We make printer components on our own lines and sell them to builders of home 3D printers. A customer is launching a mid-priced filament printer whose bed moves front to back, and needs the gantry that stands over it: uprights, cross beam and a four-filament toolhead.

1. We need 200,000 a year. Cost matters a lot; tooling can be spread over the volume, but assembly minutes can't.
2. It prints 230 mm wide and 230 mm high. The bed is 240 mm wide, passes between the uprights, and has its print surface 70 mm above the table.
3. The head travels sideways at 600 mm/s and accelerates at 10 m/s². The lift runs at 20 mm/s and must not sink when power is off.
4. Four 1.75 mm filaments arrive in tubes of 4 mm outside diameter. The printer changes between them unattended, through one nozzle, and knows for each whether it is there and moving.
5. Filament is pushed into the nozzle with 35 N. Owners push tubes into the head with 50 N.
6. The nozzle runs at up to 300 °C. Owners change it without tools. A curled print may knock its tip with 30 N.
7. The gantry finds the bed's height itself, and gives a lit camera view of the print.
8. With the head at the top, it is at most 520 mm high and 500 mm wide, loose cables and tubes apart. Mass is 4.5 kg at most.
9. It bolts to the base with eight M5 screws, into pads 32 mm above the table. They lie 85 and 115 mm to each side of the middle, in two rows 40 mm apart.
10. The base supplies 24 V, and the gantry may draw 100 W. The base's main board has one motor driver for the lift and one for the sideways travel, and no others.

**Design reasoning**

## What the numbers ask for

I allow 1.7 kg for everything that rises, 0.55 kg of it toolhead, and 0.2 kg for the drag of tubes and cable. The lift then holds 1.9 × 9.81 = 19 N. Sideways, 0.75 kg at 10 m/s² takes 7.5 N. The hardest short load is cutting filament at a change: 2.4 mm² of plastic at 35 to 50 MPa needs 85 to 120 N at the blade.

## Choices that shape the gantry

| Question | Chosen | Rejected, and why |
|---|---|---|
| Holding the beam up | Tr8 screws, 2 mm lead | Belts: 19 N on a 6.4 mm pulley radius turns the motor with 0.12 N m, so the beam sinks without power |
| Driving two screws | One motor, with a belt between the screws | Two motors: 220 g for the second, one driver for both, and they can lose step separately and rack the beam |
| Feeding four filaments | One feed motor; a cam selects the filament | Four feed motors: three more at 118 g each, against 25 g for a selector motor |
| Where filaments meet | In the head | Outside it: every change then empties a long shared tube |
| Working the cutter | The head drives a lever against the beam's end | A cutter motor: more mass and another driver, for a few strokes an hour |

## Portal and lift

Two extruded columns, 39 × 56 mm with 2 mm walls, stand 276 mm apart. Each encloses a screw with an 8 mm guide rod 20 mm behind it. An 18 mm slot on the inner face lets the slider's arm out. The right screw is driven from below; a belt in the crossbar turns the left one.

The screw's lead angle is 5.2°, so it holds if friction exceeds 0.09. Greased brass on steel runs from about 0.1 to 0.16, so the margin can be small.

The rods are the soft link. Each takes 3.75 N over 358 mm of free length, which bends it 0.02 mm at mid-height if its ends are clamped and 0.085 mm if they only rest. Seats 10 and 8.5 mm deep put it between the two.

The beam hangs 50 mm ahead of the screws and the nozzle 90 mm. That is about 1.05 N m, and an owner's 50 N push on a front tube, 96 mm ahead, adds 4.8 N m. If one bush took it all over 30 mm, it would see 195 N, against a rating of 431 N.

## Beam

The beam is a channel 28 × 24 mm, open below, with the belt inside and a size 12 rail on top. The head's 5.4 N bends it 0.003 mm over the 313 mm between screws. An open channel is weaker in twist, but the head turns it only about 0.0002 rad.

## Four ways into one nozzle

Two toothed gears sit on one shaft, and a filament passes each side of each gear. The left pair feeds with the shaft turning the other way. A cam rocks one of four arms, whose wheel pinches its filament with an estimated 26 N. Below, closed ways bring the four together in S-bends that strain the filament 1.2 % (0.875 mm over a 72 mm radius).

The blade cuts 35 mm above the nozzle's tip, so about 110 mm³ of old colour remains to be purged (π × 1² × 35). The cut filament draws back 24 mm to clear the junction.

The last 11 mm of head travel press the lever on the camera housing and move the blade 3 mm. Without friction, 120 N at the blade takes 120 × 3/11 = 33 N; with friction I estimate 45 N. This force closes inside the beam and never reaches the rods.

## Hot end

The heat sink hangs on a flexure 2.4 mm thick and 24 mm wide, which carries a strain gauge. The nozzle touching the bed with 5 N strains it by about 34 millionths, and that sets height zero.

The heater block hangs on a steel fork whose two necks pass only about 4 W. Wire latches with finger tabs hold nozzle and heat break.

## Force against need

| Axis | Needs | Has |
|---|---|---|
| Lift | 19 N | 120 N steady; at a friction of 0.16 this takes 0.11 of the motor's 0.26 N m |
| Sideways | 7.5 N plus friction; 45 N in cutting | 26 N steady, 60 N peak (0.38 of 0.42 N m) |
| Feed | 35 N × 5.1 mm = 0.18 N m | 0.2 N m steady, through 14:56 teeth |
| Selector | 26 N × 3.75 mm = 0.10 N m plus friction | 0.13 N m steady, through 18:42 teeth |

## Pieces

| Pieces | Material | Process, and what it asks |
|---|---|---|
| Columns, crossbar, beam | Aluminium 6063-T6 | Extruded, sawn, tapped, crossbar and beam also drilled and milled; screw ports lie in the column's section |
| Feet, column caps, sliders, idler slide, motor holder, back plate | Aluminium A380 | Die-cast with draft; seats, most screw holes and the sliders' faces for the beam are machined |
| Portal and motor covers | ABS | Moulded, 1.5 to 1.6 mm walls |
| Camera housing | PC | Moulded; the lamp bonded to it is too warm for ABS |
| Head case and covers | PC-ABS; PC for the display | Moulded, 1.5 mm walls |
| Core frame, presence module, fan duct | PBT-GF30 | Moulded; they sit near the heater |
| Selector bracket, arms, followers, cutter lever | PA6-GF30 | Moulded |
| Cam, feed wheel, selector gears, motion wheels | Acetal | Moulded |
| Carriage plate | Steel S235 | Stamped and bent, 2 mm |
| Heater mount; latches | Stainless 301 | Stamped; bent wire |
| Nozzle; its tip and heat break | Copper; stainless 420 | Turned; the 420 pieces hardened and ground |

Motors, screws with nuts, rods, bushes, rail, bearings, pulleys, belts, fans, heater, camera and tube collets are bought.

## Cables

A 24 V loom enters the motor box through a strain relief bushing. A junction board there feeds the X motor, camera, lamp and one looped cable to the head. Drivers for feed and selector ride on the head, since the base has none. Leads from the hot end lie in grooves outside the gear case.

## Assembly and service

1. Build each tower on its foot. Lower slider, screw and column cap in as one group, then fit belt and crossbar.
2. Build beam and head on the bench; four screws from behind fix the head.
3. Pin and screw the beam to the sliders and run it to the top. Only then tighten the crossbar, whose wide holes let the beam set the spacing of the rods.
4. Tension the lift belt, lock its bearing blocks through holes in the crossbar, then fit the covers.

For a nozzle change the owner unclips the front cover, pulls off the silicone sleeve and opens two latches, the gate and the heat sink's cover by hand.

## Check against the brief

| Target | Verdict |
|---|---|
| 230 × 230 mm printing | Met: the nozzle covers 134 mm to each side before the cutter engages, and rises 255 mm above the bed |
| 240 mm bed | Met: 266 mm between the foot covers; the feet reach under the bed, and there end 26 mm below its print surface |
| 600 mm/s, 10 m/s² | Force met on paper: 7.5 N plus friction, against 26 N steady; speed at 900 rpm and rod flexing at mid-height to be tested |
| 20 mm/s lift, no sinking | Speed to be tested at 600 rpm; holding to be tested with fresh grease, and if the beam sinks, the screws need a 1.5 mm lead |
| Four filaments, sensed | Sensing provided: a motion wheel and a presence lever for each; unattended changes to be tested |
| 35 N feed | To be tested: the drive gives 39 N steady (0.2 N m / 5.1 mm), which leaves 4 N for drag in tubes and bends, and grip at 26 N pinch depends on the teeth biting; the drag has to be worked out, and drive torque or pinch raised where it falls short |
| 50 N on tubes | To be tested: two 2.2 mm screws in plastic share it, 25 N each, and a push on a front tube also tilts the piece that they hold, so their pull-out load is still to be calculated |
| 300 °C | To be tested: the 301 latch wires may relax near this heat, so the gate and nozzle latch must change to a hotter-rated spring wire, such as Inconel X-750 |
| Nozzle change without tools | Met in the layout, where everything opens by hand; latch forces to be tested |
| 30 N knock | To be tested: 840 MPa in the fork's necks, close to yield; and the gate presses the nozzle on its heater with only an estimated 16 N, so a knock from behind may lift it off for a moment. This stays open: before release the necks need more section and the gate a stiffer wire |
| Finds the bed; camera view | Fitted; to be tested |
| 520 mm high, 500 mm wide | Met: 469 and 447 mm |
| 4.5 kg | 3.9 kg estimated; to be weighed |
| Bolts to the base | Met: eight holes for M5, 85 and 115 mm to each side, in rows 40 mm apart, on bosses 32 mm above the table |
| 24 V, 100 W | Heater, fans, lamp, camera and selector take 70 W; the rest to be measured |
| Volume and cost | Processes suit 200,000 a year; not costed. Assembly minutes are open too: there are 125 screws to drive, and their time must be estimated before tooling |

design.py (build123d, millimetres) builds the pieces and their assembly, and ends with product, the parts list, where each made piece names the folder of its shop programs. Its other words: bodies: what moves as one, the first standing still; joins: how the copies of a body hold; joints: a tree, each at 0 in the pose drawn; holds_by: the pair that keeps a setting, or hand, or load; stops: copies that meet at the end of a range; couples: gears, screws, belts and cables; followers: pushed along until they touch; springs: their two ends; cables: drawn only; order: each copy with the way it comes from, and how far; show: about six seconds of the product at work; stands: false if it is held, hung or bolted down; mounted: what a wall, door or bench holds; comes_out: pulls right out; bends: pressed aside as the other moves; part_of: the larger machine; yearly: how many are made in a year; spec: the ratings, loads, sizes and flows of such a product; drives: what moves each axis; tools: tool points with their payload; unit: two parts of one bought reducer or screw. Part 1 of 4:

FILE: design.py
"""Gantry of a four-filament, moving-bed 3D printer: portal with the Z drive, X beam, and toolhead."""

import functools
import math
from collections import namedtuple

from build123d import *


DRAFT = 0.6  # moulded walls
RIB_DRAFT = 1
CAST_DRAFT = 1.5
POCKET_DRAFT = 3  # cores in die castings
SHUT_OFF_DRAFT = 3  # edges of notches and windows, where the mould's halves slide shut
WALL = 1.6  # covers
INSIDE_R = WALL / 2  # corners inside the mouldings
PILOT = 1.75  # for 2.2 mm tapping screws
PASS = 2.5  # clearance for them
M3_PASS = 3.4
M3_SINK = 6.8
GRIP, BEARING_GRIP = 0.02, 0.01  # press seats: of pins in plastic, and of bearings in aluminium (N7)
LEAD_IN = 0.5  # chamfer at the mouth of a seat
PITCHES = {2: 0.4, 2.5: 0.45, 3: 0.5}

# Portal. Its handed pieces are drawn for the right side, about the lead screw: x outward, y back.
SCREW_X, SCREW_Y = 156.5, 23
ROD_Y, ROD_D, ROD_FOOT, ROD_BOSS, ROD_LENGTH = 20, 8, 38, 48, 376  # guide rod behind each screw
COLUMN = COLUMN_IN, COLUMN_OUT, COLUMN_FRONT, COLUMN_BACK = -18.5, 20.5, -23, 33
COLUMN_FOOT, COLUMN_TOP = 39, 406
COLUMN_LENGTH = COLUMN_TOP - COLUMN_FOOT
COLUMN_WALL, COLUMN_R = 2, 4
COLUMN_SLOT = -8, 10
PORTS = [(-6.5, -17.5), (8.5, -17.5), (-13, 27.5), (15, 27.5)]  # screw ports
PORT_BOSS, PORT_CORE, PORT_SLIT, PORT_THREAD = 6, 2.5, 1.3, 12
FOOT_PLATE, FOOT_TOP, FOOT_SKIRT, FOOT_REACH, FOOT_WALL = 35, 44, 18, -82.5, 3
FOOT_BOLTS = [(x, y) for x in (-41.5, -71.5) for y in (-15, 25)]  # M5 into the base
FOOT_COVER = -23.5, 23.4, -25.2, 35.2
FOOT_COVER_HEIGHTS = 55, 36  # inner and outer end
FOOT_COVER_SCREW, FOOT_LUG, FOOT_CATCH = (2, 29), 33.3, -17.1  # x, z and y at the back, x at the front
CAP_PLATE, CAP_FLOOR, CAP_POST = 3, -4.5, 18  # heights over the column's top
BLOCK_SCREWS, BLOCK_TRAVEL, BLOCK_ACCESS = [(10.5, -7), (10.5, 7)], 0.5, 6.2  # travel each way, and the driver's holes in the crossbar
Z_BEARING_TOP, Z_PULLEY = 1, 1.5  # over the column's top
CROSSBAR_HEIGHT, CROSSBAR_WALL, CROSSBAR_HALF = 21, 2.4, 175
CROSSBAR_SPAN = SCREW_X + COLUMN_IN
CROSSBAR_TONGUE, CROSSBAR_PASS = (-20.5, 30.5), 3.6  # wide holes let the beam set the spacing of the rods
HOUSING_HEIGHTS = 34, 28  # front and back
HOUSING_SLOT = -11, 13, 21, 30
HOUSING_SCREWS = [(-5, 12), (7, 12)]
HOUSING_ROOF, CAP_THICK, CAP_PEG = 2.6, 1.2, 25.8
Z_LEAD, Z_TRAVEL, Z_LOW = 2, 260, -14
COUPLING_D, COUPLING_LENGTH, COUPLING_SCREWS = 16, 28, (8, 22)
SLIDER_BUSH, SLIDER_LIP = (-22.5, 22.5), 24  # heights about the X belt
SLIDER_NUT, NUT_SCREWS, NUT_FLANGE, NUT_SHOULDER = -4, [(-9, 0), (9, 0)], 3.8, 4
NUT_FLOAT = BLOCK_TRAVEL + 0.1  # each way, so that a nut follows its screw when the belt is tensioned
SLIDER_FACE, SLIDER_PAD = -36, 6
SLIDER_SCREWS = [(-42, -4), (-42, 7), (-58, 1.5)]  # x, z
SLIDER_PINS = [(-50, -4), (-50, 7)]

# Drives
NEMA17, NEMA17_HOLES, NEMA14, NEMA14_HOLES, MOTOR_PILOT = 42.3, 31, 35.2, 26, 22
Z_MOTOR_LENGTH, X_MOTOR_LENGTH, FEED_MOTOR_LENGTH = 34, 40, 26
BELT_PITCH, BELT_WIDTH, PULLEY_TEETH = 2, 6, 20  # GT2
BELT_R = PULLEY_TEETH * BELT_PITCH / (2 * math.pi)
BELT_LAND, BELT_BACK, BELT_TOOTH = 0.25, 0.38, 0.7
PULLEY_BELT, PULLEY_SCREW = 11.5, 3.5  # from the hub's end

# Beam. Drawn about the middle of the belt loop, under the rail.
BEAM_Y, BEAM_Z = -27, 127
BEAM_LEFT, BEAM_RIGHT, BEAM_HALF, BEAM_BOTTOM, BEAM_TOP = -196, 192, 14, -9, 15
BEAM_INSIDE, BEAM_CEILING = 10, 10
RAIL_LEFT, RAIL_LENGTH, RAIL_WIDTH, RAIL_HEIGHT, RAIL_PITCH = -174, 350, 12, 8, 50  # miniature rail, size 12
RAIL_HOLES = [-158 + RAIL_PITCH * k for k in range(7)]
BLOCK_HEIGHT, BLOCK_HOLES = 13, [(x, y) for x in (-7.5, 7.5) for y in (-10, 10)]
BLOCK_TOP = BEAM_TOP + BLOCK_HEIGHT
IDLER_X, IDLER_HALF = -188.5, 4.5
TOP_LOCK, REAR_LOCK, LOCK_TRAVEL = (-179, 7.2), (-182.5, -5), 3  # x, y and x, z
SLIDE_LUG, CENTRE_SCREW_Z = (-201, -198), 12.5
TENSION_SPRING = -174, -156  # its two ends
SEAT_SCREW_X, END_COVER_SCREW, END_COVER_WELL = -151.5, (-190, 4), 16
END_COVER = -206, -174, -16.3, 19.5, -11.3, 20.5
X_MOTOR_X, HOLDER_FACE = 217, -17
HOLDER_SCREWS = [(182, -4), (182, 9), (185, 2.5)]  # x, z
BOX_HALF, BOX_HEIGHT, BOX_FRONT, BOX_PANEL, BOX_BACK, BOX_R = 24.3, 27.6, -60, -66, 21, 5
BOX_SCREW_X, BOX_SCREW_Y = (-10, 10), (-20.5, -10.5)
BOX_RELIEF, BOX_LOOM = (6, -8.5), (-13, 17)  # x, y on top and x, z at the back
RELIEF_NECK = 6.1  # width of the notch for a strain relief
LOOM_D, LOOM_HOLE, LOOM_FLATS, LOOM_TAIL = 7, 12.7, 11.4, 9.9  # the panel hole of a strain relief bushing, and how far that reaches in
LOOM_END = BOX_BACK - LOOM_TAIL - 0.6  # of its jacket
JUNCTION_Y, JUNCTION_SCREWS = 14.6, [(-17, -7), (17, -7)]
JUNCTION_SOCKETS = {"supply": (-10.5, 0.5), "head cable": (7, 6.4), "signals": (8.5, -11.6), "coils": (-13.4, -18.8), "X motor": (0.4, -18.8),
                    "camera": (12.5, -19.2), "lamp": (17, -12.8)}  # clear of belt and pulley
CAMERA_LEFT, CAMERA_CENTRE, CAMERA_R, CAMERA_Z = 178, (198, -33), 20, (-27, 14)
CAMERA_ARM, CAMERA_EYE, CAMERA_SCREW = 189.5, (-42.5, -4), (-25, 4)  # x; y, z; y, z
CAMERA_SEAT = CAMERA_ARM - 2  # under the screw's head, so that its tip ends short of the motor box
PLATE_THICK, PLATE_BEND, PLATE_INSIDE, PLATE_SHELF = 2, 1.6, -15.5, -10
CLAMP_X, CLAMP_SCREW_Y, CLAMP_WELL = (-6, 6), (-6.5, 6.5), 2
X_RANGE = -267.5, 14.4  # from the homing stop to the end of the cutting stroke

# Toolhead. Drawn about the feed shaft, where the nozzle's axis crosses it.
HEAD_X, HEAD_Y, HEAD_Z = 133, -67.5, 162
HEAD_HALF, HEAD_TOP, HEAD_BOTTOM, HEAD_R, CASE_WALL = 29, 43, -70, 4.5, 1.5
HEAD_FRONT, CASE_FRONT, CASE_STEP, CASE_BACK, HEAD_BACK, CASE_FLOOR = -40, -19, 24, 49, 64, -2.9
FRONT_HOOKS, REAR_HOOKS, HOOK_WIDTH, BARB = (22, -38), (19,), 7, 0.5
DISPLAY = -25.6, 25.6, -24.5, 37
DISPLAY_FLANGE = -20.4
DISPLAY_SCREWS = [(-23.3, 38.2), (23.3, 38.2)]
INLET_HALF, INLET_DEPTH, INLET_FLOOR, INLET_TOP = 12, 11.6, 38, 58
HEAD_RELIEF = -17, 54
HEAD_SCREWS = [(-21, -9), (21, -9), (-17, -49), (17, -49)]
BACK_PLATE = 20, 23
ROOM, FLOOR = 11, 2  # half the depth between core frame and bracket, and their floors
FRAME_HALF, FRAME_TOP, FRAME_BOTTOM = 26.3, 40.6, -32.5
FRAME_SCREWS = [(0, 34), (-12, -28.3), (12, -28.3)]
BRACKET_SCREWS = [(x, z) for x in (-23.3, 23.3) for z in (11, -8)]
LONG_SCREWS = [(-23.3, -29), (23.3, -29)]
CABLE_GROOVES = [(21.6, 15, 23), (24.4, 0.6, 7.6)]  # in both sides of the core frame, outside the gear case: floor, from, to
DRIVER_Y, DRIVER_SCREWS = 50, [(x, z) for x in (-21.8, 21.8) for z in (3.6, 35)]
DRIVER_SOCKETS = {"head cable": (10, 14.5), "heater": (-5, 14.5), "feed motor": (-14.5, 2.5), "selector motor": (-3.3, -3),
                  "sink fan": (16, -3), "part fan": (-14.3, 8.4), "front board": (7, 8)}  # on the board, seen from behind
EDGE_SOCKETS = [(side * 21.6, y) for side in (-1, 1) for y in (8.2, 0, -8.2)]  # on its underside
FEED_MODULE, FEED_PINION, FEED_WHEEL = 0.5, 14, 56
FEED_MOTOR_Z = FEED_MODULE * (FEED_PINION + FEED_WHEEL) / 2
FEED_SHAFT_D, FEED_SHAFT, FEED_BEARING_WIDTH, FEED_COLLAR = 4, (-15, 22), 4, 6.5
FEED_HUB_D, FEED_FLAT, FEED_HUB_Y, FEED_WHEEL_Y = 4.9, 2.05, 8.5, (13.6, 17.4)  # the feed wheel's seat with its two flats
DRIVE_MODULE, DRIVE_TEETH, DRIVE_WIDTH, DRIVE_SEAT = 0.3, 32, 4, 5
DRIVE_D = DRIVE_MODULE * (DRIVE_TEETH + 2)
FILAMENT_X, FILAMENT_Y = 6.7, 5.5  # 1.75 mm filament
WAY, WAY_WALL, WAY_MERGE = 1.1, 1, -44  # half the width of a lower filament way, its wall, and the height where all four have met
WAY_BEND_X, WAY_BEND_Y, WAY_SPANS = (6.4, 12), (FILAMENT_Y, 0), [(-3.6, -15.5), (-21.2, -24)]  # offset and top of each S-bend; heights over and under the lever
CAM_Z, CAM_BASE, CAM_NOSE, CAM_LIFT = 16, 3.7, 1.5, 1.55
CAMSHAFT_D, CAMSHAFT_FLAT, CAMSHAFT = 3, 1, (-30, 12.8)
ARM_PIVOT, ARM_PIN, ARM_WHEEL, ARM_WIDTH, ARM_GAP, ARM_SWING = (16.5, 8), (-14, 16), (-6.1, -8.5), 10.4, 4.6, 10.2
ARM_EYE, EYE_X, EYE_BORE, EYE_MOUTH = (-12.2, -6.8, -4.5, 3.6), -9.6, 2.3, 3.7  # the filament's guide, about the arm's pivot
ARM_SPRING = dict(wire=0.6, radius=1.95, turns=4, pitch=0.7, legs=(15.5, 4.6))
FOLLOWER_PIN, FOLLOWER_CROWN, FOLLOWER_SWING, PINCH_SEATS = (-4.5, 0), 6, 7, (-5.4, 1.4)  # about the arm's pivot
PINCH_D, PINCH_WIDTH, PINCH_BORE, PINCH_GROOVE = 7, 4.2, 2.1, (1, 0.5)  # radius and depth of the groove
SELECTOR_MODULE, SELECTOR_TEETH, CAM_TEETH, SELECTOR_GEARS, CAM_GEAR_Y = 0.6, 18, 42, (-19.8, -16.8), -20.5
SELECTOR_Z = CAM_Z - SELECTOR_MODULE * (SELECTOR_TEETH + CAM_TEETH) / 2
SELECTOR_FACE, SELECTOR_OFFSET, SELECTOR_EARS = -21.3, 7, 15.5
FRONT_BOARD_Y, FRONT_BOARD_SCREWS, FRONT_SOCKET, HOME_DISC_Y = -21.5, [(-15, 28), (15, 28)], (-16.4, 1), -25
MOTION_WHEEL, MOTION_D, MOTION_SLOTS = (13.2, 28), 12.6, 5
TYRE_SEAT, TYRE_WIDTH, VANES = 9.2, 2, (1.3, 3.3)
AXLE_D, AXLE_LENGTH, PIN_PLAY = 2.5, 24, 0.08  # of motion wheels and presence levers
CHANNEL_SCREWS = [(-15.5, 37.5), (15.5, 37.5)]
PRESENCE_PIVOT, PRESENCE_SWING, PRESENCE_BOTTOM = (12.3, -10), 12, WAY_SPANS[1][1]
PRESENCE_POST, PRESENCE_SPRING = (16.3, -6), (9, -22.8, -18.6)  # x, z; x, foot, top
HUB_LENGTH, HUB_Y = 9.7, 5.95  # of motion wheels and presence levers
SENSOR_BOARDS, SENSOR_TAB = [(21.8, 28.5), (18.2, -21)], (1, 4)  # inner face and height, upper and lower; thickness and width of their tabs
SINK_HALF, SINK_TOP, SINK_FINS, FIN, FIN_PITCH, SINK_BOTTOM = 12, -33.5, 8, 0.9, 2.4, -57.8
SINK_FRONT, SINK_CORE, SINK_BACK, SINK_FLANGE = -13, (-4, 5), 9, (13, 17)
SINK_SCREWS, COLLAR_SCREW_Z = [(-7, -39), (7, -39)], -37.6
COLLAR_BOTTOM = SINK_TOP - 5 * FIN_PITCH - FIN
SLIT_BOTTOM, SLIT_END, SLIT_WIDTH = SINK_TOP - 6 * FIN_PITCH, -3, 0.6  # the blade's way
CONE_HALF, COLLAR_BORE, COLLAR_MOUTH, COLLAR_TAPER = 5, 2.5, 4.6, 6.5
NOZZLE_D, MELT_BORE, ORIFICE, NOZZLE_TIP, NOZZLE_END, NOZZLE_TOP = 6, 2, 0.4, -83, -81.7, -63
HEATER_HALF, HEATER_Z, HEATER_AT, THERMISTOR_AT = 8, (-78, -61), (-5, 5.2), (5, 5.2)
MOUNT_SCREWS = [(-4, -54.3), (4, -54.3), (0, -65), (0, -73)]
LATCH_WIRE, LATCH_BEND, LATCH_HOLE = 0.8, 1.2, 0.9
GATE_PIVOT, LATCH_PIVOT, GATE_END, GATE_BARS, LATCH_LOOP = (-6.2, 1.3), (6, 1.3), 7.8, 5, (-4.2, 2.2)  # the bars' and the loop's heights count from the heater's middle
COVER_PIVOT, COVER_END, COVER_FACE, COVER_RIB, COVER_HEEL = (9.6, -2.1), -9.2, -4.4, 0.5, 2
COVER_LATCH_PIVOT, COVER_LATCH_BOW, COVER_LATCH_BARS, COVER_LATCH_TAB = (-7.7, 1.3), 3.8, (-53.4, -57.2), (3, 6, 30)  # the tab's root, length and angle
LUG_ROOT, LUG_TOP = -6.2, -54.2  # of the heat sink's lug for that latch
GATE_PRELOAD, COVER_PRELOAD = 0.2, 0.25  # each wire is bent this far into what it holds
LATCH_SWING, GATE_SWING, COVER_LATCH_SWING, COVER_SWING, SLEEVE_OFF = 110, 110, 86, 92, 25
CUTTER_PIVOT, CUTTER_TIP, CUTTER_SWING, CUTTER_SHOULDER = (19.5, 9), (23, -12.5), 19, 10
CUTTER_TOP, CUTTER_THICK, CUTTER_HUB = SLIT_BOTTOM - 0.1, 3.4, 6.6
CUTTER_LUG = CUTTER_TOP - CUTTER_THICK - 0.1 + CUTTER_SHOULDER
BLADE_THICK, BLADE_WIDTH, BLADE_EDGE, BLADE_STROKE, BLADE_BEVEL = 0.5, 5.6, 1.45, 3, 20
BLADE_PIN, BLADE_GUIDE, BLADE_PASS = (1.4, -CUTTER_PIVOT[1]), (7.5, 0), 2.2  # the lever's pin, about its pivot, and the heat sink's
BLADE_BOSS, BLADE_BOSS_END = 5, CUTTER_TOP - CUTTER_THICK - 4  # under the lever, a long seat for its pin
CUTTER_SPRING = dict(wire=0.8, radius=3.9, turns=4, pitch=0.9, legs=(9, 8))
BLOWER_AT, BLOWER_SCREW = (-21, -1.5, -47.5), (-16.5, -63)
SIDE_SCREW = 17.5, -63  # y, z
DUCT_HALF, DUCT_Y, DUCT_Z, DUCT_GAP, PART_FAN_Y = 26.7, (-8, 17, 65), (-80, -68.4), 14, 42.5
FAN_SEAT, FAN_RIB, FAN_RIBS = 20.3, 1.1, (-19.3, 11.7)  # half the seat's width and the ribs' thickness at the top, and their places about the fan's middle
SKID, SKID_PADS, FAN_LEAD_HOLE = (23.2, 25.2, -66.6, -64.4), (-3, 30), (17, 20.8)  # the duct bears on the frame before and behind its screws

# Shoulder screws: the cutter's pivot, and the holders of the lead nuts
SHOULDER_SCREW_D = 4  # shoulder diameter, h8
SHOULDER_SCREW_M = 3  # thread, major diameter
SHOULDER_SCREW_PITCH = 0.5  # thread pitch
SHOULDER_SCREW_B = 7  # thread length below the shoulder, neck included
SHOULDER_SCREW_NECK = 2.2  # neck diameter between thread and shoulder
SHOULDER_SCREW_NECKW = 1.5  # neck length, without thread
SHOULDER_SCREW_RELIEF = 1  # grinding relief under the head, where the shoulder doesn't guide
SHOULDER_SCREW_HEAD = 7  # head diameter
SHOULDER_SCREW_K = 3  # head height
SHOULDER_SCREW_HEX = 2  # hexagon socket, across flats
SHOULDER_SCREW_SOCKET = 1.5  # socket depth


# Sketches, features and holes that the pieces share

def outline(*corners):
    """A closed outline through corners (a, b) or (a, b, radius)."""
    with BuildSketch() as sketch:
        Polygon(*(corner[:2] for corner in corners), align=None)
        for a, b, radius in (corner for corner in corners if len(corner) == 3 and corner[2]):
            fillet(sketch.vertices().sort_by_distance((a, b, 0))[0], radius)
    return sketch.sketch


def rect(a0, a1, b0, b1, radius=0):
    return outline((a0, b0, radius), (a1, b0, radius), (a1, b1, radius), (a0, b1, radius))


def discs(d, *centres):
    with BuildSketch() as sketch:
        with Locations(*(centres or [(0, 0)])):
            Circle(d / 2)
    return sketch.sketch


def slot(d, start, end):
    with BuildSketch() as sketch:
        SlotCenterPoint(tuple((a + b) / 2 for a, b in zip(start, end)), end, d)
    return sketch.sketch


def both_sides(sketch):
    return [sketch, sketch.mirror(Plane.YZ)]


def square(pitch, a=0, b=0):
    return [(a + i * pitch / 2, b + j * pitch / 2) for i in (-1, 1) for j in (-1, 1)]


def prisms(sketch, axis, start, end, draft=0):
    """A sketch drawn along an axis, narrowing from start to end by the draft. Its coordinates are the other two axes, in the order x, y, z."""
    plane = {"x": Plane.YZ.offset(start), "y": Plane.XZ.offset(-start), "z": Plane.XY.offset(start)}[axis]
    rise, solids = (start - end if axis == "y" else end - start), []
    for face in [face for piece in (sketch if isinstance(sketch, list) else [sketch]) for face in piece.faces()]:
        face = face if face.normal_at().Z > 0 else -face
        solid = Solid.extrude(face, (0, 0, abs(rise)))
        if draft:
            solid = solid.draft(solid.faces().sort_by(Axis.Z)[1:-1], Plane.XY, draft)
        solids.append((solid if rise > 0 else solid.mirror(Plane.XY)).moved(plane.location))
    return solids


def pad(*sizes):
    add(prisms(*sizes))


def pocket(*sizes):
    add(prisms(*sizes), mode=Mode.SUBTRACT)


def trim(*sizes):
    add(prisms(*sizes), mode=Mode.INTERSECT)


def room(sketch, axis, start, end, draft):
    """The hollow of a moulding, rounded where its walls meet its floor."""
    solid = prisms(sketch, axis, start, end, draft)[0]
    return solid.fillet(INSIDE_R, solid.faces().sort_by(getattr(Axis, axis.upper()))[-1 if end > start else 0].edges())


def hollow_out(*sizes):
    add(room(*sizes), mode=Mode.SUBTRACT)


def pad_across(sketch, axis, start, parting, end, draft):
    """A pad that is drafted both ways from the parting."""
    pad(sketch, axis, parting, start, draft)
    pad(sketch, axis, parting, end, draft)


def turned(*profile):
    """A solid about z, from points (diameter, z)."""
    with BuildPart() as body:
        with BuildSketch(Plane.XZ):
            Polygon(*((d / 2, z) for d, z in profile), align=None)
        revolve(axis=Axis.Z)
    return body.part


LEFT, RIGHT, FRONT, BACK, DOWN, UP = (-1, 0, 0), (1, 0, 0), (0, -1, 0), (0, 1, 0), (0, 0, -1), (0, 0, 1)


def aim(point, way):
    """The place at a point whose z axis points that way."""
    across = BACK if abs(way[0]) > 0.9 else Vector(RIGHT) - Vector(way) * way[0]
    return Plane(point, x_dir=across, z_dir=way).location


# A machined hole. kind: "drill", "tap", "ream" or "flat" (flat-bottomed); sink: diameter of its countersink
Bore = namedtuple("Bore", "at way d depth kind sink", defaults=("drill", 0))
POINT = 0.3  # height of a drill's point, in diameters


def seat(at, way, d, depth, kind="flat"):
    """A bore with a lead-in, for what is pressed or fitted into it."""
    return Bore(at, way, d, depth, kind, round(d + 2 * LEAD_IN, 1))


def drilled(bore):
    """Diameter and depth of the drill that goes first."""
    if bore.kind == "tap":
        return round(bore.d - PITCHES[bore.d], 2), bore.depth + 2 * PITCHES[bore.d]
    return (round(bore.d - 0.2, 1), bore.depth + 0.6) if bore.kind == "ream" else (bore.d, bore.depth)


def drill(bores):
    for bore in bores:
        d, depth = drilled(bore)
        mouth = [(bore.sink, 0), (bore.d, (bore.sink - bore.d) / 2)] if bore.sink else [(bore.d, 0)]
        step = [(bore.d, bore.depth), (d, bore.depth)] if d < bore.d else []
        tip = (0, depth + (0 if bore.kind == "flat" else POINT * d))
        add(aim(bore.at, bore.way) * turned((0, -0.5), (mouth[0][0], -0.5), *mouth, *step, (d, depth), tip), mode=Mode.SUBTRACT)


def mirrored(right):
    with BuildPart() as left:
        add(right)
        mirror(about=Plane.YZ, mode=Mode.REPLACE)
    return left.part


def gear(module, teeth, backlash=0.08, shift=0):
    """Involute teeth of 20 degrees, the first on +x."""
    pitch, alpha = module * teeth / 2, math.radians(20)
    base, root, tip = pitch * math.cos(alpha), pitch + module * (shift - 1.25), pitch + module * (shift + 1)
    involute = lambda r: math.tan(math.acos(base / r)) - math.acos(base / r) if r > base else 0
    half = lambda r: (math.pi / 2 + 2 * shift * math.tan(alpha) - backlash / module) / teeth + involute(pitch) - involute(r)
    point = lambda r, k, side: (r * math.cos(2 * math.pi * k / teeth + side * half(r)), r * math.sin(2 * math.pi * k / teeth + side * half(r)))
    edges = []
    for k in range(teeth):
        edges += [Edge.make_three_point_arc(*(point(r, k, -1) for r in (root, pitch, tip))), Edge.make_line(point(tip, k, -1), point(tip, k, 1)),
                  Edge.make_three_point_arc(*(point(r, k, 1) for r in (tip, pitch, root))), Edge.make_line(point(root, k, 1), point(root, k + 1, -1))]
    return Face(Wire(edges))


def coil_spring(outer, wire, length):
    with BuildPart() as spring:
        pad(discs(outer) - discs(outer - 2 * wire), "z", 0, length)
    return spring.part


def torsion_spring(wire, radius, turns, pitch, legs):
    """Coils about z, with one leg along -y and the other along +y."""
    height = turns * pitch
    with BuildPart() as spring:
        with BuildSketch(Plane.XZ):
            with Locations((radius, height / 2)):
                SlotCenterToCenter(height, wire, rotation=90)
        revolve(axis=Axis.Z)
        pad(discs(wire * 0.98, (radius, 0)), "y", 0, -legs[0])
        pad(discs(wire * 0.98, (radius, height)), "y", 0, legs[1])
    return spring.part


# Portal

def column_section():
    inner = [size + COLUMN_WALL * (-1) ** k for k, size in enumerate(COLUMN)]
    with BuildSketch() as section:
        add(rect(*COLUMN, COLUMN_R))
        add(rect(*inner, COLUMN_R - COLUMN_WALL), mode=Mode.SUBTRACT)
        add(rect(COLUMN_IN - 1, inner[0] + 1, *COLUMN_SLOT), mode=Mode.SUBTRACT)
        add(discs(PORT_BOSS, *PORTS))
        for x, y in PORTS[:2]:
            add(rect(x - PORT_BOSS / 2, x + PORT_BOSS / 2, inner[2] - 0.5, y))
        for (x, y), side in zip(PORTS[2:], (-1, 1)):
            add(outline((x - side * PORT_BOSS / 2, y), (x + side * 4, y - 2.5), (x + side * 4, y + 4, 2), (x - side * PORT_BOSS / 2, y + 4)))
        add(discs(PORT_CORE, *PORTS), mode=Mode.SUBTRACT)
        for x, y in PORTS:
            add(rect(x - PORT_SLIT / 2, x + PORT_SLIT / 2, y, y - math.copysign(PORT_BOSS, y)), mode=Mode.SUBTRACT)
    return section.sketch


COLUMN_BORES = [Bore((x, y, z), way, 3, PORT_THREAD, "tap") for x, y in PORTS for z, way in ((0, UP), (COLUMN_LENGTH, DOWN))]


def make_column():
    """Turned end for end, the same column stands on the left."""
    with BuildPart() as column:
        pad(column_section(), "z", 0, COLUMN_LENGTH)
        pocket(discs(3, *PORTS), "z", 0, PORT_THREAD)
        pocket(discs(3, *PORTS), "z", COLUMN_LENGTH, COLUMN_LENGTH - PORT_THREAD)
    return column.part


@functools.cache
def foot_casting():
    shelf = rect(FOOT_REACH, COLUMN_IN - 0.2, COLUMN_FRONT, COLUMN_BACK, 1.5)
    inside = FOOT_REACH + FOOT_WALL, COLUMN_FRONT + FOOT_WALL, COLUMN_BACK - FOOT_WALL
    with BuildPart() as foot:
        pad(shelf, "z", FOOT_PLATE, FOOT_TOP, CAST_DRAFT)
        pad(rect(FOOT_REACH, -22.5, COLUMN_FRONT, COLUMN_BACK, 1.5), "z", FOOT_PLATE, FOOT_SKIRT, CAST_DRAFT)
        pad(outline((COLUMN_IN - 3, COLUMN_FRONT), (COLUMN_OUT, COLUMN_FRONT, COLUMN_R), (COLUMN_OUT, COLUMN_BACK, COLUMN_R), (COLUMN_IN - 3, COLUMN_BACK)), "z", FOOT_PLATE, COLUMN_FOOT, CAST_DRAFT)
        pocket(rect(inside[0], -15, *inside[1:], 2), "z", FOOT_SKIRT, FOOT_PLATE, 2)
        pocket(rect(inside[0] + 0.6, -22.5, inside[1] + 0.6, inside[2] - 0.6, 1.4), "z", FOOT_PLATE, FOOT_TOP - FOOT_WALL, POCKET_DRAFT)
        # the skirts are stepped to clear the base
        pocket(outline((-78, FOOT_SKIRT - 1), (-77, 29), (-42, 29), (-41.5, 24), (-20, 24), (-20, FOOT_SKIRT - 1)), "y", COLUMN_FRONT - 1, COLUMN_BACK + 1)
        pad(discs(14.6, *FOOT_BOLTS), "z", FOOT_TOP - FOOT_WALL, 32, 2)
        pad([rect(FOOT_REACH + 2, x, y - 4.5, y + 4.5) for x, y in FOOT_BOLTS[2:]], "z", FOOT_TOP - FOOT_WALL, 32, 2)
        pocket(discs(10, *FOOT_BOLTS), "z", FOOT_TOP, FOOT_PLATE, POCKET_DRAFT)
        pocket(discs(5.8, *FOOT_BOLTS), "z", FOOT_PLATE, 32, POCKET_DRAFT)
        pocket(discs(4.5, (-28, 24)), "z", FOOT_TOP, FOOT_TOP - FOOT_WALL, POCKET_DRAFT)
        pad(rect(-30, COLUMN_IN - 0.5, COLUMN_BACK - 4, COLUMN_BACK - 0.3, 1), "z", FOOT_TOP, FOOT_TOP + 6, CAST_DRAFT)
        # seats of bearing, rod and motor, and the lug for the cover
        pad(discs(22), "z", COLUMN_FOOT, FOOT_TOP, CAST_DRAFT)
        pad(discs(13.5, (0, ROD_Y)), "z", COLUMN_FOOT, ROD_BOSS, CAST_DRAFT)
        pad(rect(FOOT_COVER_SCREW[0] - 3.3, FOOT_COVER_SCREW[0] + 3.3, FOOT_LUG - 5.5, FOOT_LUG, 1), "z", FOOT_PLATE, FOOT_COVER_SCREW[1] - 3.5, CAST_DRAFT)
        pocket(rect(FOOT_CATCH - 4.1, FOOT_CATCH, COLUMN_FRONT - 1, COLUMN_FRONT + 1.3), "z", FOOT_TOP, FOOT_PLATE, CAST_DRAFT)
        pocket(discs(15.2), "z", FOOT_TOP, COLUMN_FOOT, POCKET_DRAFT)
        pocket(discs(12.4), "z", COLUMN_FOOT, FOOT_PLATE, POCKET_DRAFT)
        pocket(discs(MOTOR_PILOT + 0.4), "z", FOOT_PLATE, FOOT_PLATE + 2.2, POCKET_DRAFT)
        pocket(discs(7, (0, ROD_Y)), "z", ROD_BOSS, ROD_FOOT + 0.5, POCKET_DRAFT)
    return foot.part


FOOT_SEATS = [seat((0, 0, FOOT_TOP), DOWN, 16 - BEARING_GRIP, FOOT_TOP - COLUMN_FOOT), seat((0, ROD_Y, ROD_BOSS), DOWN, ROD_D, ROD_BOSS - ROD_FOOT)]
FOOT_BORES = [*(Bore((x, y, FOOT_PLATE), UP, M3_PASS, 4.2, "drill", M3_SINK) for x, y in PORTS),
              *(Bore((x, y, FOOT_PLATE), UP, 3, 5, "tap") for x, y in square(NEMA17_HOLES)),
              Bore((FOOT_COVER_SCREW[0], FOOT_LUG, FOOT_COVER_SCREW[1]), FRONT, 3, 6.5, "tap")]


@functools.cache
def make_right_foot():
    with BuildPart() as foot:
        add(foot_casting())
        drill(FOOT_SEATS + FOOT_BORES)
    return foot.part


def make_left_foot():
    return mirrored(make_right_foot())


def foot_cover_plan(wall, past=0):
    inner, outer, front, back = FOOT_COVER
    return outline((inner - past, front + wall), (outer - wall, front + wall, 5 - wall), (outer - wall, back - wall, 5 - wall), (inner - past, back - wall))


def foot_cover_body(wall):
    """Its top rises toward the inner end, where it is open."""
    (inner, outer, front, back), (high, low) = FOOT_COVER, FOOT_COVER_HEIGHTS
    with BuildPart() as body:
        pad(foot_cover_plan(wall), "z", 0, high + 1, DRAFT)
        trim(outline((inner, 0), (outer, 0), (outer, low), (inner + 4, high - 0.5, 3), (inner, high)), "y", front, back)
    return body.part


@functools.cache
def make_right_foot_cover():
    (inner, outer, front, back), (high, low) = FOOT_COVER, FOOT_COVER_HEIGHTS
    catch, root, tip = FOOT_CATCH - 0.1, front + 0.8, COLUMN_FRONT + 1.05
    with BuildPart() as cover:
        add(foot_cover_body(0))
        pocket(foot_cover_plan(WALL, 2), "z", 0, high + 1, DRAFT)
        # a barb holds the front wall behind the column's corner and in the foot's notch
        add(prisms(outline((catch, root), (catch, tip), (catch - 1.4, tip), (catch - 3.7, root)), "z", high, 0, DRAFT)[0] & foot_cover_body(0))
        # the sloping rim is bevelled toward the column
        rim = Plane((outer, 0, low), x_dir=BACK, z_dir=(outer - inner - 4, 0, low - high + 0.5))
        with BuildSketch(rim):
            for edge, way in ((front, 1), (back, -1)):
                Polygon(*[(edge - way, -4), (edge + way * 1.4, 0.4), (edge - way, 0.4)][::way], align=None)
        extrude(amount=60, both=True, mode=Mode.SUBTRACT)
        pocket(discs(M3_PASS, FOOT_COVER_SCREW), "y", back, FOOT_LUG - 1)
    return cover.part


def make_left_foot_cover():
    return mirrored(make_right_foot_cover())


@functools.cache
def column_cap_casting():
    """Closes the column, seats rod and adjustment block, and spaces the crossbar."""
    with BuildPart() as cap:
        pad(rect(COLUMN_IN + 2, COLUMN_OUT - 2, COLUMN_FRONT + 2, COLUMN_BACK - 2, 3.2), "z", 0, CAP_PLATE, CAST_DRAFT)
        pad(rect(COLUMN_IN + 2.2, COLUMN_OUT - 2.2, -14, 14, 3), "z", 0, CAP_FLOOR - 3.5, CAST_DRAFT)
        pocket(rect(-14, 16, -12, 12, 2), "z", CAP_PLATE, CAP_FLOOR, POCKET_DRAFT)
        pocket(slot(10.5, (-1, 0), (1, 0)), "z", CAP_FLOOR, CAP_FLOOR - 3.5, POCKET_DRAFT)
        pad(discs(6.7, *PORTS), "z", CAP_PLATE, CAP_POST, RIB_DRAFT)
        pad(discs(13, (0, ROD_Y)), "z", CAP_PLATE, 11, CAST_DRAFT)
        pocket(discs(7.2, (0, ROD_Y)), "z", 0, 8, POCKET_DRAFT)
    return cap.part


CAP_BORES = [*(Bore((x, y, CAP_POST), DOWN, 3.2, CAP_POST + 0.2) for x, y in PORTS),
             *(Bore((x, y, CAP_FLOOR - 3.5), UP, 3, 4.5, "tap") for x, y in BLOCK_SCREWS)]
CAP_SEATS = [seat((0, ROD_Y, 0), UP, ROD_D + 0.05, 8.5)]


@functools.cache
def make_right_column_cap():
    with BuildPart() as cap:
        add(column_cap_casting())
        drill(CAP_SEATS + CAP_BORES)
    return cap.part


def make_left_column_cap():
    return mirrored(make_right_column_cap())


def make_adjustment_block():
    """Carries the top bearing; pulled outward to tension the belt, then locked through the crossbar."""
    with BuildPart() as block:
        pad(outline((-3, -8), (5, -11, 3), (14.4, -11, 2), (14.4, 11, 2), (5, 11, 3), (-3, 8)), "z", CAP_FLOOR, CAP_FLOOR + 2.5, RIB_DRAFT)
        pad(discs(17.6), "z", CAP_FLOOR, Z_BEARING_TOP, RIB_DRAFT)
        add(turned((0, CAP_FLOOR), (10, CAP_FLOOR), (10, Z_BEARING_TOP - 4), (12.96, Z_BEARING_TOP - 4), (12.96, Z_BEARING_TOP - 1.1), (13.4, Z_BEARING_TOP), (0, Z_BEARING_TOP)), mode=Mode.SUBTRACT)
        pocket([slot(3.2, (x - BLOCK_TRAVEL + 0.1, y), (x + BLOCK_TRAVEL - 0.1, y)) for x, y in BLOCK_SCREWS], "z", CAP_FLOOR, CAP_FLOOR + 2.5)
    return block.part


def crossbar_section():
    front, back, top, wall = COLUMN_FRONT, COLUMN_BACK, CROSSBAR_HEIGHT, CROSSBAR_WALL
    side = lambda y, way: [(y + way * wall, CAP_POST, 2), (y + way * wall, 0, 0.4), (y + way * 1.2, 0, 0.4), (y, 4, 3), (y, top - 5, 3), (y + way * 2.5, top, 1)]
    return outline(*side(front, 1), *side(back, -1)[::-1])


CROSSBAR_BORES = [*(Bore((side * (SCREW_X + x), y, CROSSBAR_HEIGHT), DOWN, CROSSBAR_PASS, 3.5) for side in (-1, 1) for x, y in PORTS),
                  *(Bore((side * (SCREW_X + x), y, CROSSBAR_HEIGHT), DOWN, BLOCK_ACCESS, 3.5) for side in (-1, 1) for x, y in BLOCK_SCREWS),
                  *(Bore((side * (SCREW_X + x), y, CROSSBAR_HEIGHT), DOWN, 3, 4, "tap") for side in (-1, 1) for x, y in HOUSING_SCREWS)]


def make_crossbar():
    with BuildPart() as bar:
        pad(crossbar_section(), "x", -CROSSBAR_HALF, CROSSBAR_HALF)
        # only the top wall runs on into the housings
        pocket(both_sides(rect(CROSSBAR_SPAN, CROSSBAR_HALF, COLUMN_FRONT, COLUMN_BACK)), "z", 0, CAP_POST)
        for edge, y in zip(CROSSBAR_TONGUE, (COLUMN_FRONT - 4, COLUMN_BACK + 4)):
            pocket(both_sides(outline((CROSSBAR_SPAN, edge, 1.5), (CROSSBAR_HALF + 1, edge), (CROSSBAR_HALF + 1, y), (CROSSBAR_SPAN, y))), "z", CAP_POST, CROSSBAR_HEIGHT)
        for edge, way in zip(CROSSBAR_TONGUE, (1, -1)):
            pocket(both_sides(outline((CROSSBAR_HALF - 1.2, edge), (CROSSBAR_HALF, edge), (CROSSBAR_HALF, edge + way * 1.2))), "z", CAP_POST, CROSSBAR_HEIGHT)
        drill(CROSSBAR_BORES)
    return bar.part


def under_roof(drop):
    """All that lies this far or more under the top housing's sloping roof."""
    front, back = HOUSING_HEIGHTS
    return prisms(outline((COLUMN_FRONT, -5), (COLUMN_BACK, -5), (COLUMN_BACK, back - drop), (COLUMN_FRONT, front - drop)), "x", -25, 25)[0]


def housing_plan(wall, corner=1):
    return outline((COLUMN_IN + wall, COLUMN_FRONT + wall, corner), (COLUMN_OUT - wall, COLUMN_FRONT + wall, COLUMN_R - wall),
                   (COLUMN_OUT - wall, COLUMN_BACK - wall, COLUMN_R - wall), (COLUMN_IN + wall, COLUMN_BACK - wall, corner))


def housing_room():
    space = (prisms(housing_plan(1.5, 1.3), "z", 0, HOUSING_HEIGHTS[0], DRAFT)[0] & under_roof(HOUSING_ROOF)).solid()
    return space.fillet(INSIDE_R, space.faces().sort_by(Axis.Z)[-1].edges())


def housing_mouth():
    """The crossbar and the belt enter here."""
    top = CROSSBAR_HEIGHT + 0.2
    return outline((COLUMN_FRONT + 1.4, 0), (COLUMN_BACK - 1.4, 0), (COLUMN_BACK - 1.65, top), (COLUMN_FRONT + 1.65, top))


def catch_windows():
    """Each well is open on its far side, where a barb of the decorative cap catches under the roof."""
    windows = [rect(x + way * 2.6, x + way * 5.8, y - 1.9, y + 1.9) for (x, y), way in zip(HOUSING_SCREWS, (-1, 1))]
    return [window & under_roof(HOUSING_ROOF) for window in prisms(windows, "z", CROSSBAR_HEIGHT, HOUSING_HEIGHTS[0], SHUT_OFF_DRAFT)]


@functools.cache
def make_right_top_housing():
    left, right, sill, lintel = HOUSING_SLOT
    top, bar = HOUSING_HEIGHTS[0], CROSSBAR_HEIGHT
    with BuildPart() as housing:
        pad(housing_plan(0), "z", 0, top, DRAFT)
        add(under_roof(0), mode=Mode.INTERSECT)
        add(housing_room(), mode=Mode.SUBTRACT)
        pocket(housing_mouth(), "x", COLUMN_IN - 1, COLUMN_IN + 3.5)
        # slot for the spool holder, with a chamfered sill
        pocket(rect(left, right, sill, lintel, 0.8), "y", COLUMN_FRONT, COLUMN_FRONT + 2.2)
        pocket(outline((COLUMN_FRONT, sill - 5), (COLUMN_FRONT + 1.1, sill + 1), (COLUMN_FRONT, sill + 1)), "x", left, right)
        # screw wells under the decorative cap
        add([well & under_roof(1) for well in prisms(discs(9.6, *HOUSING_SCREWS), "z", top, bar, RIB_DRAFT)])
        pocket(discs(6.7, *HOUSING_SCREWS), "z", top, CAP_PEG - 0.1)
        pocket(discs(6.7, *HOUSING_SCREWS), "z", CAP_PEG - 0.1, bar + WALL, RIB_DRAFT)
        pocket(discs(M3_PASS, *HOUSING_SCREWS), "z", bar, bar + WALL)
        add(catch_windows(), mode=Mode.SUBTRACT)
        add(prisms(slot(13.3, *HOUSING_SCREWS), "z", bar, top)[0] - under_roof(CAP_THICK), mode=Mode.SUBTRACT)
    return housing.part


def make_left_top_housing():
    return mirrored(make_right_top_housing())


def make_decorative_cap():
    """A soft plug, centred between its two pegs, which snap into the screw wells."""
    (x0, y), (x1, _) = HOUSING_SCREWS
    pegs, top = [((x0 - x1) / 2, y), ((x1 - x0) / 2, y)], HOUSING_HEIGHTS[0]
    with BuildPart() as cap:
        pad(slot(13, *pegs), "z", CROSSBAR_HEIGHT, top)
        add(under_roof(CAP_THICK), mode=Mode.SUBTRACT)
        pad(discs(6.6, *pegs), "z", top, CAP_PEG)
        rim = pegs[1][0] + 3.3
        pad(both_sides(outline((rim - 0.5, CAP_PEG), (rim, CAP_PEG), (rim + 0.55, CAP_PEG + 1.1), (rim + 0.55, CAP_PEG + 1.5), (rim - 0.5, CAP_PEG + 1.5))), "y", y - 1.1, y + 1.1)
        add([core & under_roof(CAP_THICK) for core in prisms(discs(4.2, *pegs), "z", CAP_PEG, top, RIB_DRAFT)], mode=Mode.SUBTRACT)
        add(under_roof(0), mode=Mode.INTERSECT)
    return cap.part


SLIDER_STOCK = 0.6


@functools.cache
def slider_casting():
    low, high = SLIDER_BUSH[0], SLIDER_LIP
    inner, face = COLUMN_IN - 1, SLIDER_FACE - SLIDER_STOCK
    with BuildPart() as slider:
        # bush housing, nut seat and the neck through the column's slot
        pad_across(discs(20.6, (0, ROD_Y)), "z", low, 0, high, RIB_DRAFT)
        pad_across(outline((inner - 2, -6.5), (13, -6.5, 4), (13, 6.5, 2), (6, 13), (-6, 13), (-11, 8.5), (inner - 2, 8.5)), "z", SLIDER_NUT, 0, 3, CAST_DRAFT)
        pad_across(outline((inner - 2, 4), (-11.5, 4), (-5.5, 12), (-8.5, 15), (-13.5, 8.5), (inner - 2, 8.5)), "z", SLIDER_NUT, 0, 21, RIB_DRAFT)
        # trussed arm, post and the pad for the beam
        pad_across(outline((inner, 10, 1), (-36, 10, 1), (-36, face + SLIDER_PAD + SLIDER_STOCK, 1), (-63, face + SLIDER_PAD + SLIDER_STOCK, 1), (-63, face, 1), (inner, face, 1)), "z", -9, 0, 21, RIB_DRAFT)
        pocket(rect(-64, -36, face - 1, face + 8), "z", 13, 22)
        for cell in (((-23, 6.5), (-33, 6.5), (-23, -7)), ((-33, 2), (-33, -22), (-26.5, -7.5)), ((-23, -30), (-33, -30), (-33, -26.5), (-27, -21.5), (-23, -21.5))):
            pocket(outline(*((x, y, 1.2) for x, y in cell)), "z", 21, 17.5, POCKET_DRAFT)
        pocket(rect(-33.2, -22.3, -33, 7.2, 2.5), "z", -9, 15.5, 2)
        pad(rect(-26, inner - 0.37, -19.5, -8.5, 1.5), "z", 21, 47, RIB_DRAFT)
        pocket(discs(13, (0, ROD_Y)), "z", high, 0, RIB_DRAFT)
        pocket(discs(14.5, (0, ROD_Y)), "z", low, 0, RIB_DRAFT)
        for end in (3, SLIDER_NUT):
            pocket(slot(10.9, (-NUT_FLOAT, 0), (NUT_FLOAT, 0)), "z", end, 0, POCKET_DRAFT)
    return slider.part


SLIDER_SEATS = [seat((0, ROD_Y, SLIDER_BUSH[0]), UP, 15 - BEARING_GRIP, SLIDER_BUSH[1] - SLIDER_BUSH[0])]  # the end stop pushes the bush against its lip
SLIDER_BORES = [*(Bore((x, y, SLIDER_NUT), UP, 3, 8, "tap") for x, y in NUT_SCREWS),
                *(Bore((x, SLIDER_FACE, z), BACK, M3_PASS, SLIDER_PAD + 0.2) for x, z in SLIDER_SCREWS),
                *(seat((x, SLIDER_FACE, z), BACK, 3.03, SLIDER_PAD + 0.5, "ream") for x, z in SLIDER_PINS)]


@functools.cache
def make_right_slider():
    with BuildPart() as slider:
        add(slider_casting())
        pocket(rect(-65, 0, -15, 25), "y", SLIDER_FACE, SLIDER_FACE - 2)
        drill(SLIDER_SEATS + SLIDER_BORES)
    return slider.part


def make_left_slider():
    return mirrored(make_right_slider())


# Beam

def beam_section():
    half, inside = BEAM_HALF, BEAM_INSIDE
    side = lambda way: [(way * (inside - 1), BEAM_CEILING), (way * (inside - 0.4), BEAM_CEILING + 0.6), (way * (inside + 0.6), BEAM_CEILING + 0.6, 0.5), (way * (inside + 0.6), BEAM_CEILING - 0.4), (way * inside, BEAM_CEILING - 1),
                        (way * inside, BEAM_BOTTOM, 0.5), (way * half, BEAM_BOTTOM, 1), (way * half, BEAM_TOP, 3)]
    return outline(*side(-1), *side(1)[::-1])


BEAM_WALL = BEAM_HALF - BEAM_INSIDE
BEAM_BORES = [*(Bore((x, 0, BEAM_TOP), DOWN, 3, 6, "tap") for x in RAIL_HOLES),
              *(Bore((side * (SCREW_X + x), BEAM_HALF, z), FRONT, 3, BEAM_WALL + 1, "tap") for side in (-1, 1) for x, z in SLIDER_SCREWS),
              *(seat((side * (SCREW_X + x), BEAM_HALF, z), FRONT, 2.98, BEAM_WALL + 0.5, "ream") for side in (-1, 1) for x, z in SLIDER_PINS),
              Bore((SEAT_SCREW_X, BEAM_HALF, 0), FRONT, M3_PASS, BEAM_WALL + 0.5),
              Bore((END_COVER_SCREW[0], BEAM_HALF, END_COVER_SCREW[1]), FRONT, 3, BEAM_WALL + 1, "tap"),
              *(Bore((x, -BEAM_HALF, z), BACK, 3, BEAM_WALL + 1, "tap") for x, z in HOLDER_SCREWS),
              Bore((BEAM_LEFT, 0, CENTRE_SCREW_Z), RIGHT, 3, 9, "tap")]


def lock_slot(x, y):
    return slot(M3_PASS, (x - LOCK_TRAVEL / 2, y), (x + LOCK_TRAVEL / 2, y))


def make_beam():
    with BuildPart() as beam:
        pad(beam_section(), "x", BEAM_LEFT, BEAM_RIGHT)
        pocket(lock_slot(*TOP_LOCK), "z", BEAM_TOP, BEAM_CEILING)
        pocket(lock_slot(*REAR_LOCK), "y", BEAM_HALF, BEAM_INSIDE)
        drill(BEAM_BORES)
    return beam.part


@functools.cache
def idler_slide_casting():
    """Drawn about the idler's axle."""
    end, lug = (x - IDLER_X for x in SLIDE_LUG)
    nose = TENSION_SPRING[0] + 2 - IDLER_X
    with BuildPart() as slide:
        pad(outline((end, -8.5, 1), (nose, -8.5, 1), (nose, BEAM_CEILING, 1), (lug, BEAM_CEILING), (lug, 16, 1), (end, 16, 1)), "y", BEAM_INSIDE, IDLER_HALF + 0.4, RIB_DRAFT)
        pad(rect(end + 0.1, lug - 0.1, 8.5, 15.9, 0.9), "y", IDLER_HALF + 0.4, -4, RIB_DRAFT)
        pad(rect(nose - 5.5, nose - 0.1, -4.2, 4.2, 1), "y", IDLER_HALF + 0.4, -4.2, RIB_DRAFT)
        pad(discs(6), "y", IDLER_HALF + 0.4, IDLER_HALF, CAST_DRAFT)
    return slide.part


SLIDE_BORES = [Bore((0, BEAM_INSIDE, 0), FRONT, 3, 6.5, "tap"), Bore((REAR_LOCK[0] - IDLER_X, BEAM_INSIDE, REAR_LOCK[1]), FRONT, 3, 6.2, "tap"),
               Bore((TOP_LOCK[0] - IDLER_X, TOP_LOCK[1], BEAM_CEILING), DOWN, 3, 6, "tap"), Bore((SLIDE_LUG[0] - IDLER_X, 0, CENTRE_SCREW_Z), RIGHT, M3_PASS, 3.2)]
SLIDE_SEATS = [Bore((TENSION_SPRING[0] + 2 - IDLER_X, 0, 0), LEFT, 6.3, 2, "flat")]


def make_idler_slide():
    with BuildPart() as slide:
        add(idler_slide_casting())
        drill(SLIDE_SEATS + SLIDE_BORES)
    return slide.part


SEAT_BAR = 12, 8, 14.5
SEAT_BORES = [Bore((0, BEAM_INSIDE, 0), FRONT, 3, 5, "tap")]
SEAT_SEATS = [Bore((-SEAT_BAR[0] / 2, 0, 0), RIGHT, 6.3, TENSION_SPRING[1] - SEAT_SCREW_X + SEAT_BAR[0] / 2, "flat")]


def make_spring_seat():
    """Stands between the belt's runs."""
    width, height, length = SEAT_BAR
    with BuildPart() as bar:
        pad(rect(-width / 2, width / 2, -height / 2, height / 2), "y", BEAM_INSIDE, BEAM_INSIDE - length)
        drill(SEAT_SEATS + SEAT_BORES)
    return bar.part


TENSION_COIL = 6, 1, TENSION_SPRING[1] - TENSION_SPRING[0]  # outside, wire, fitted length


def make_tension_spring():
    return coil_spring(*TENSION_COIL)


def make_tensioner_cover():
    end, mouth, front, back, bottom, top = END_COVER
    x, z = END_COVER_SCREW
    with BuildPart() as cover:
        pad(rect(front, back, bottom, top, 3), "x", mouth, end, DRAFT)
        fillet(cover.faces().sort_by(Axis.X)[0].edges(), 2.2)
        hollow_out(rect(front + WALL, back - WALL, bottom + WALL, top - WALL, 1.4), "x", mouth, end + WALL, DRAFT)
        # the floor of the screw's well bears on the beam
        pad(rect(BEAM_HALF - 0.1, back - 0.9, z - 4.7, z + 4.7), "x", end + 1, x + 4.7, DRAFT)
        pocket(slot(6.3, (end + 6, z), END_COVER_SCREW), "y", back, END_COVER_WELL, RIB_DRAFT)
        pocket(discs(M3_PASS, END_COVER_SCREW), "y", back, BEAM_HALF - 1)
    return cover.part

@functools.cache
def motor_holder_casting():
    """Drawn about the motor's shaft."""
    tongue, arm, floor = CAMERA_LEFT - X_MOTOR_X, CAMERA_ARM - X_MOTOR_X, WALL - BOX_HEIGHT + 0.1
    with BuildPart() as holder:
        pad(outline((tongue, BEAM_BOTTOM, 1), (-18, BEAM_BOTTOM, 1), (-18, -12.5, 1), (-21.5, -12.5, 1), (-21.5, -22, 3), (21.5, -22, 3), (21.5, 22, 3), (-21.5, 22, 3), (-21.5, 13, 1), (tongue, 13, 1)), "y", -BEAM_HALF, HOLDER_FACE, CAST_DRAFT)
        pocket(discs(MOTOR_PILOT + 0.3), "y", HOLDER_FACE, -BEAM_HALF, 2)
        pocket(discs(3.6, *square(NEMA17_HOLES)), "y", HOLDER_FACE, -BEAM_HALF, POCKET_DRAFT)
        for x in BOX_SCREW_X:
            pad_across(rect(x - 3, x + 3, floor, -21.4, 1), "y", -24, -BEAM_HALF, -7, RIB_DRAFT)
        pad(rect(arm, arm + 3, -8.5, 8.5, 1), "y", HOLDER_FACE, -47.5, 0.75)
    return holder.part


HOLDER_BORES = [*(Bore((x - X_MOTOR_X, HOLDER_FACE, z), BACK, M3_PASS, 3.2, "drill", M3_SINK) for x, z in HOLDER_SCREWS),
                *(Bore((x, y, WALL - BOX_HEIGHT + 0.1), UP, 2.5, 5.5, "tap") for x in BOX_SCREW_X for y in BOX_SCREW_Y),
                Bore((CAMERA_ARM - X_MOTOR_X, *CAMERA_SCREW), RIGHT, 2.5, 4, "tap")]


def make_motor_holder():
    with BuildPart() as holder:
        add(motor_holder_casting())
        drill(HOLDER_BORES)
    return holder.part


def box_outline(wall):
    return rect(wall - BOX_HALF, BOX_HALF - wall, wall - BOX_HEIGHT, BOX_HEIGHT - wall, BOX_R - wall)


def box_panel(wall):
    return rect(wall - 19, BOX_HALF - 0.9 - wall, wall - 19, 22 - wall, 4 - wall)


def notch(a0, a1, mouth, end):
    """A drafted notch in a cover's rim, as (across, along)."""
    lean = abs(end - mouth) * math.tan(math.radians(SHUT_OFF_DRAFT))
    return [(a0 - lean, mouth), (a1 + lean, mouth), (a1, end), (a0, end)]


def swapped(corners):
    return [(corner[1], corner[0], *corner[2:]) for corner in corners]


BOX_NOTCH, BOX_COVER_NOTCH = swapped(notch(-13, 13.4, -BEAM_HALF, HOLDER_FACE - 2.5)), swapped(notch(-8, 8, -BEAM_HALF, 5))  # for the motor holder and the belt


def make_motor_box():
    with BuildPart() as box:
        pad(box_outline(0), "y", -BEAM_HALF, BOX_FRONT, DRAFT)
        pad(box_panel(0), "y", BOX_FRONT, BOX_PANEL, 2)
        fillet(box.faces().sort_by(Axis.Y)[0].edges(), 1.5)
        hollow_out(box_outline(WALL), "y", -BEAM_HALF, BOX_FRONT + WALL, DRAFT)
        hollow_out(box_panel(WALL), "y", BOX_FRONT + WALL + INSIDE_R, BOX_PANEL + WALL, 2)
        pocket(outline(*BOX_NOTCH), "x", -BOX_HALF, -BOX_HALF + 2.2)
        pocket(discs(2.8, *((x, BOX_SCREW_Y[0]) for x in BOX_SCREW_X)), "z", -BOX_HEIGHT, 2 - BOX_HEIGHT)
    return box.part


def relief_notch(x, y, mouth):
    """A round-ended notch for the neck of a strain relief."""
    return outline(*notch(x - RELIEF_NECK / 2, x + RELIEF_NECK / 2, mouth, y)) + discs(RELIEF_NECK, (x, y))


def make_box_cover():
    with BuildPart() as cover:
        pad(box_outline(0), "y", -BEAM_HALF, BOX_BACK, DRAFT)
        fillet(cover.faces().sort_by(Axis.Y)[-1].edges(), 2)
        hollow_out(box_outline(WALL), "y", -BEAM_HALF, BOX_BACK - WALL, DRAFT)
        pocket(outline(*BOX_COVER_NOTCH), "x", -BOX_HALF, -BOX_HALF + 2.2)
        pocket(relief_notch(*BOX_RELIEF, -BEAM_HALF), "z", BOX_HEIGHT, BOX_HEIGHT - 2.2)
        pocket(discs(2.8, *((x, BOX_SCREW_Y[1]) for x in BOX_SCREW_X)), "z", -BOX_HEIGHT, 2 - BOX_HEIGHT)
        pocket(Pos(*BOX_LOOM) * (discs(LOOM_HOLE) & rect(-LOOM_HOLE, LOOM_HOLE, -LOOM_FLATS / 2, LOOM_FLATS / 2)), "y", BOX_BACK, BOX_BACK - WALL)
        pad(discs(4.6, *JUNCTION_SCREWS), "y", BOX_BACK - WALL, JUNCTION_Y, RIB_DRAFT)
        pocket(discs(PILOT, *JUNCTION_SCREWS), "y", JUNCTION_Y, BOX_BACK - 1, DRAFT)
    return cover.part


def camera_body(wall, mouth):
    """Round in plan, and cut off below for the lamp."""
    (x, y), (bottom, top) = CAMERA_CENTRE, CAMERA_Z
    back, left, lean = HOLDER_FACE - 0.2 - wall, CAMERA_LEFT + wall, 0.3
    with BuildPart() as body:
        pad(discs(2 * (CAMERA_R - wall), (x, y)) & rect(left, mouth, y - CAMERA_R, y), "z", bottom, top)
        pad(outline((left, y), (mouth, y), (mouth, back), (left, back - lean)), "z", bottom, top)
        trim(outline((left, -17 + wall / 2), (188 + wall / 2, bottom + lean + wall), (mouth, bottom + wall), (mouth, top - wall), (left, top - lean - wall)), "y", -60, 0)
    return body.part


CAMERA_MOUTH = X_MOTOR_X - BOX_HALF - 0.1


CAMERA_NOTCH = swapped(notch(-13, 9, CAMERA_MOUTH, CAMERA_ARM - 0.5))


def camera_room():
    space = camera_body(WALL, CAMERA_MOUTH + 1).solid()
    mouth = space.faces().sort_by(Axis.X)[-1].edges()
    seam = space.edges().filter_by(Axis.Z).sort_by_distance((CAMERA_LEFT, CAMERA_CENTRE[1], 0))[0]
    return space.fillet(INSIDE_R, [edge for edge in space.edges() if edge not in [seam, *mouth]])


def make_camera_housing():
    """Holds camera and lamp, and is the stop that works the cutter."""
    (x, y), (eye_y, eye_z) = CAMERA_CENTRE, CAMERA_EYE
    with BuildPart() as housing:
        add(camera_body(0, CAMERA_MOUTH))
        for z in (-9.5, 4, 9.5):
            pocket((discs(2 * CAMERA_R + 2, (x, y)) - discs(2 * CAMERA_R - 0.8, (x, y))) & rect(CAMERA_LEFT - 1, 186, y - CAMERA_R, y), "z", z - 0.5, z + 0.5)
        add(camera_room(), mode=Mode.SUBTRACT)
        pocket(rect(eye_y - 3, eye_y + 3, eye_z - 2.5, eye_z + 2.5, 1.5), "x", CAMERA_LEFT, 186)
        # a rib behind the cutter's point of contact, screw well and cable ways
        contact = HEAD_Z - BEAM_Z + CUTTER_TOP - CUTTER_THICK / 2
        add(prisms(rect(y - CAMERA_R, y - 5, contact - 0.7, contact + 0.7), "x", CAMERA_LEFT, CAMERA_MOUTH - 1, DRAFT)[0] & camera_body(WALL - 0.3, CAMERA_MOUTH))
        pad(discs(8, CAMERA_SCREW), "x", CAMERA_LEFT + 1, CAMERA_ARM + 0.05, RIB_DRAFT)
        pocket(discs(5.4, CAMERA_SCREW), "x", CAMERA_LEFT, CAMERA_SEAT, RIB_DRAFT)
        pocket(discs(2.8, CAMERA_SCREW), "x", CAMERA_SEAT, CAMERA_ARM + 0.1)
        pocket(outline(*CAMERA_NOTCH), "y", HOLDER_FACE, HOLDER_FACE - 2.4)
        pocket(discs(2.2, (-22.5, -21.5)), "x", CAMERA_LEFT, 188)
    return housing.part


PLATE_HALF, PLATE_TOP_HALF, PLATE_SHELF_HALF, PLATE_TOP_END, PLATE_SHELF_END, PLATE_RELIEF = 26.5, 13, 11, 15, 11.5, 2.2
PLATE_HOLES = [(x, z + HEAD_Z - BEAM_Z) for x, z in HEAD_SCREWS]
CLAMP_SCREWS, BELT_SEAT_SCREWS = [(x, y) for x in CLAMP_X for y in CLAMP_SCREW_Y], [(0, y) for y in CLAMP_SCREW_Y]
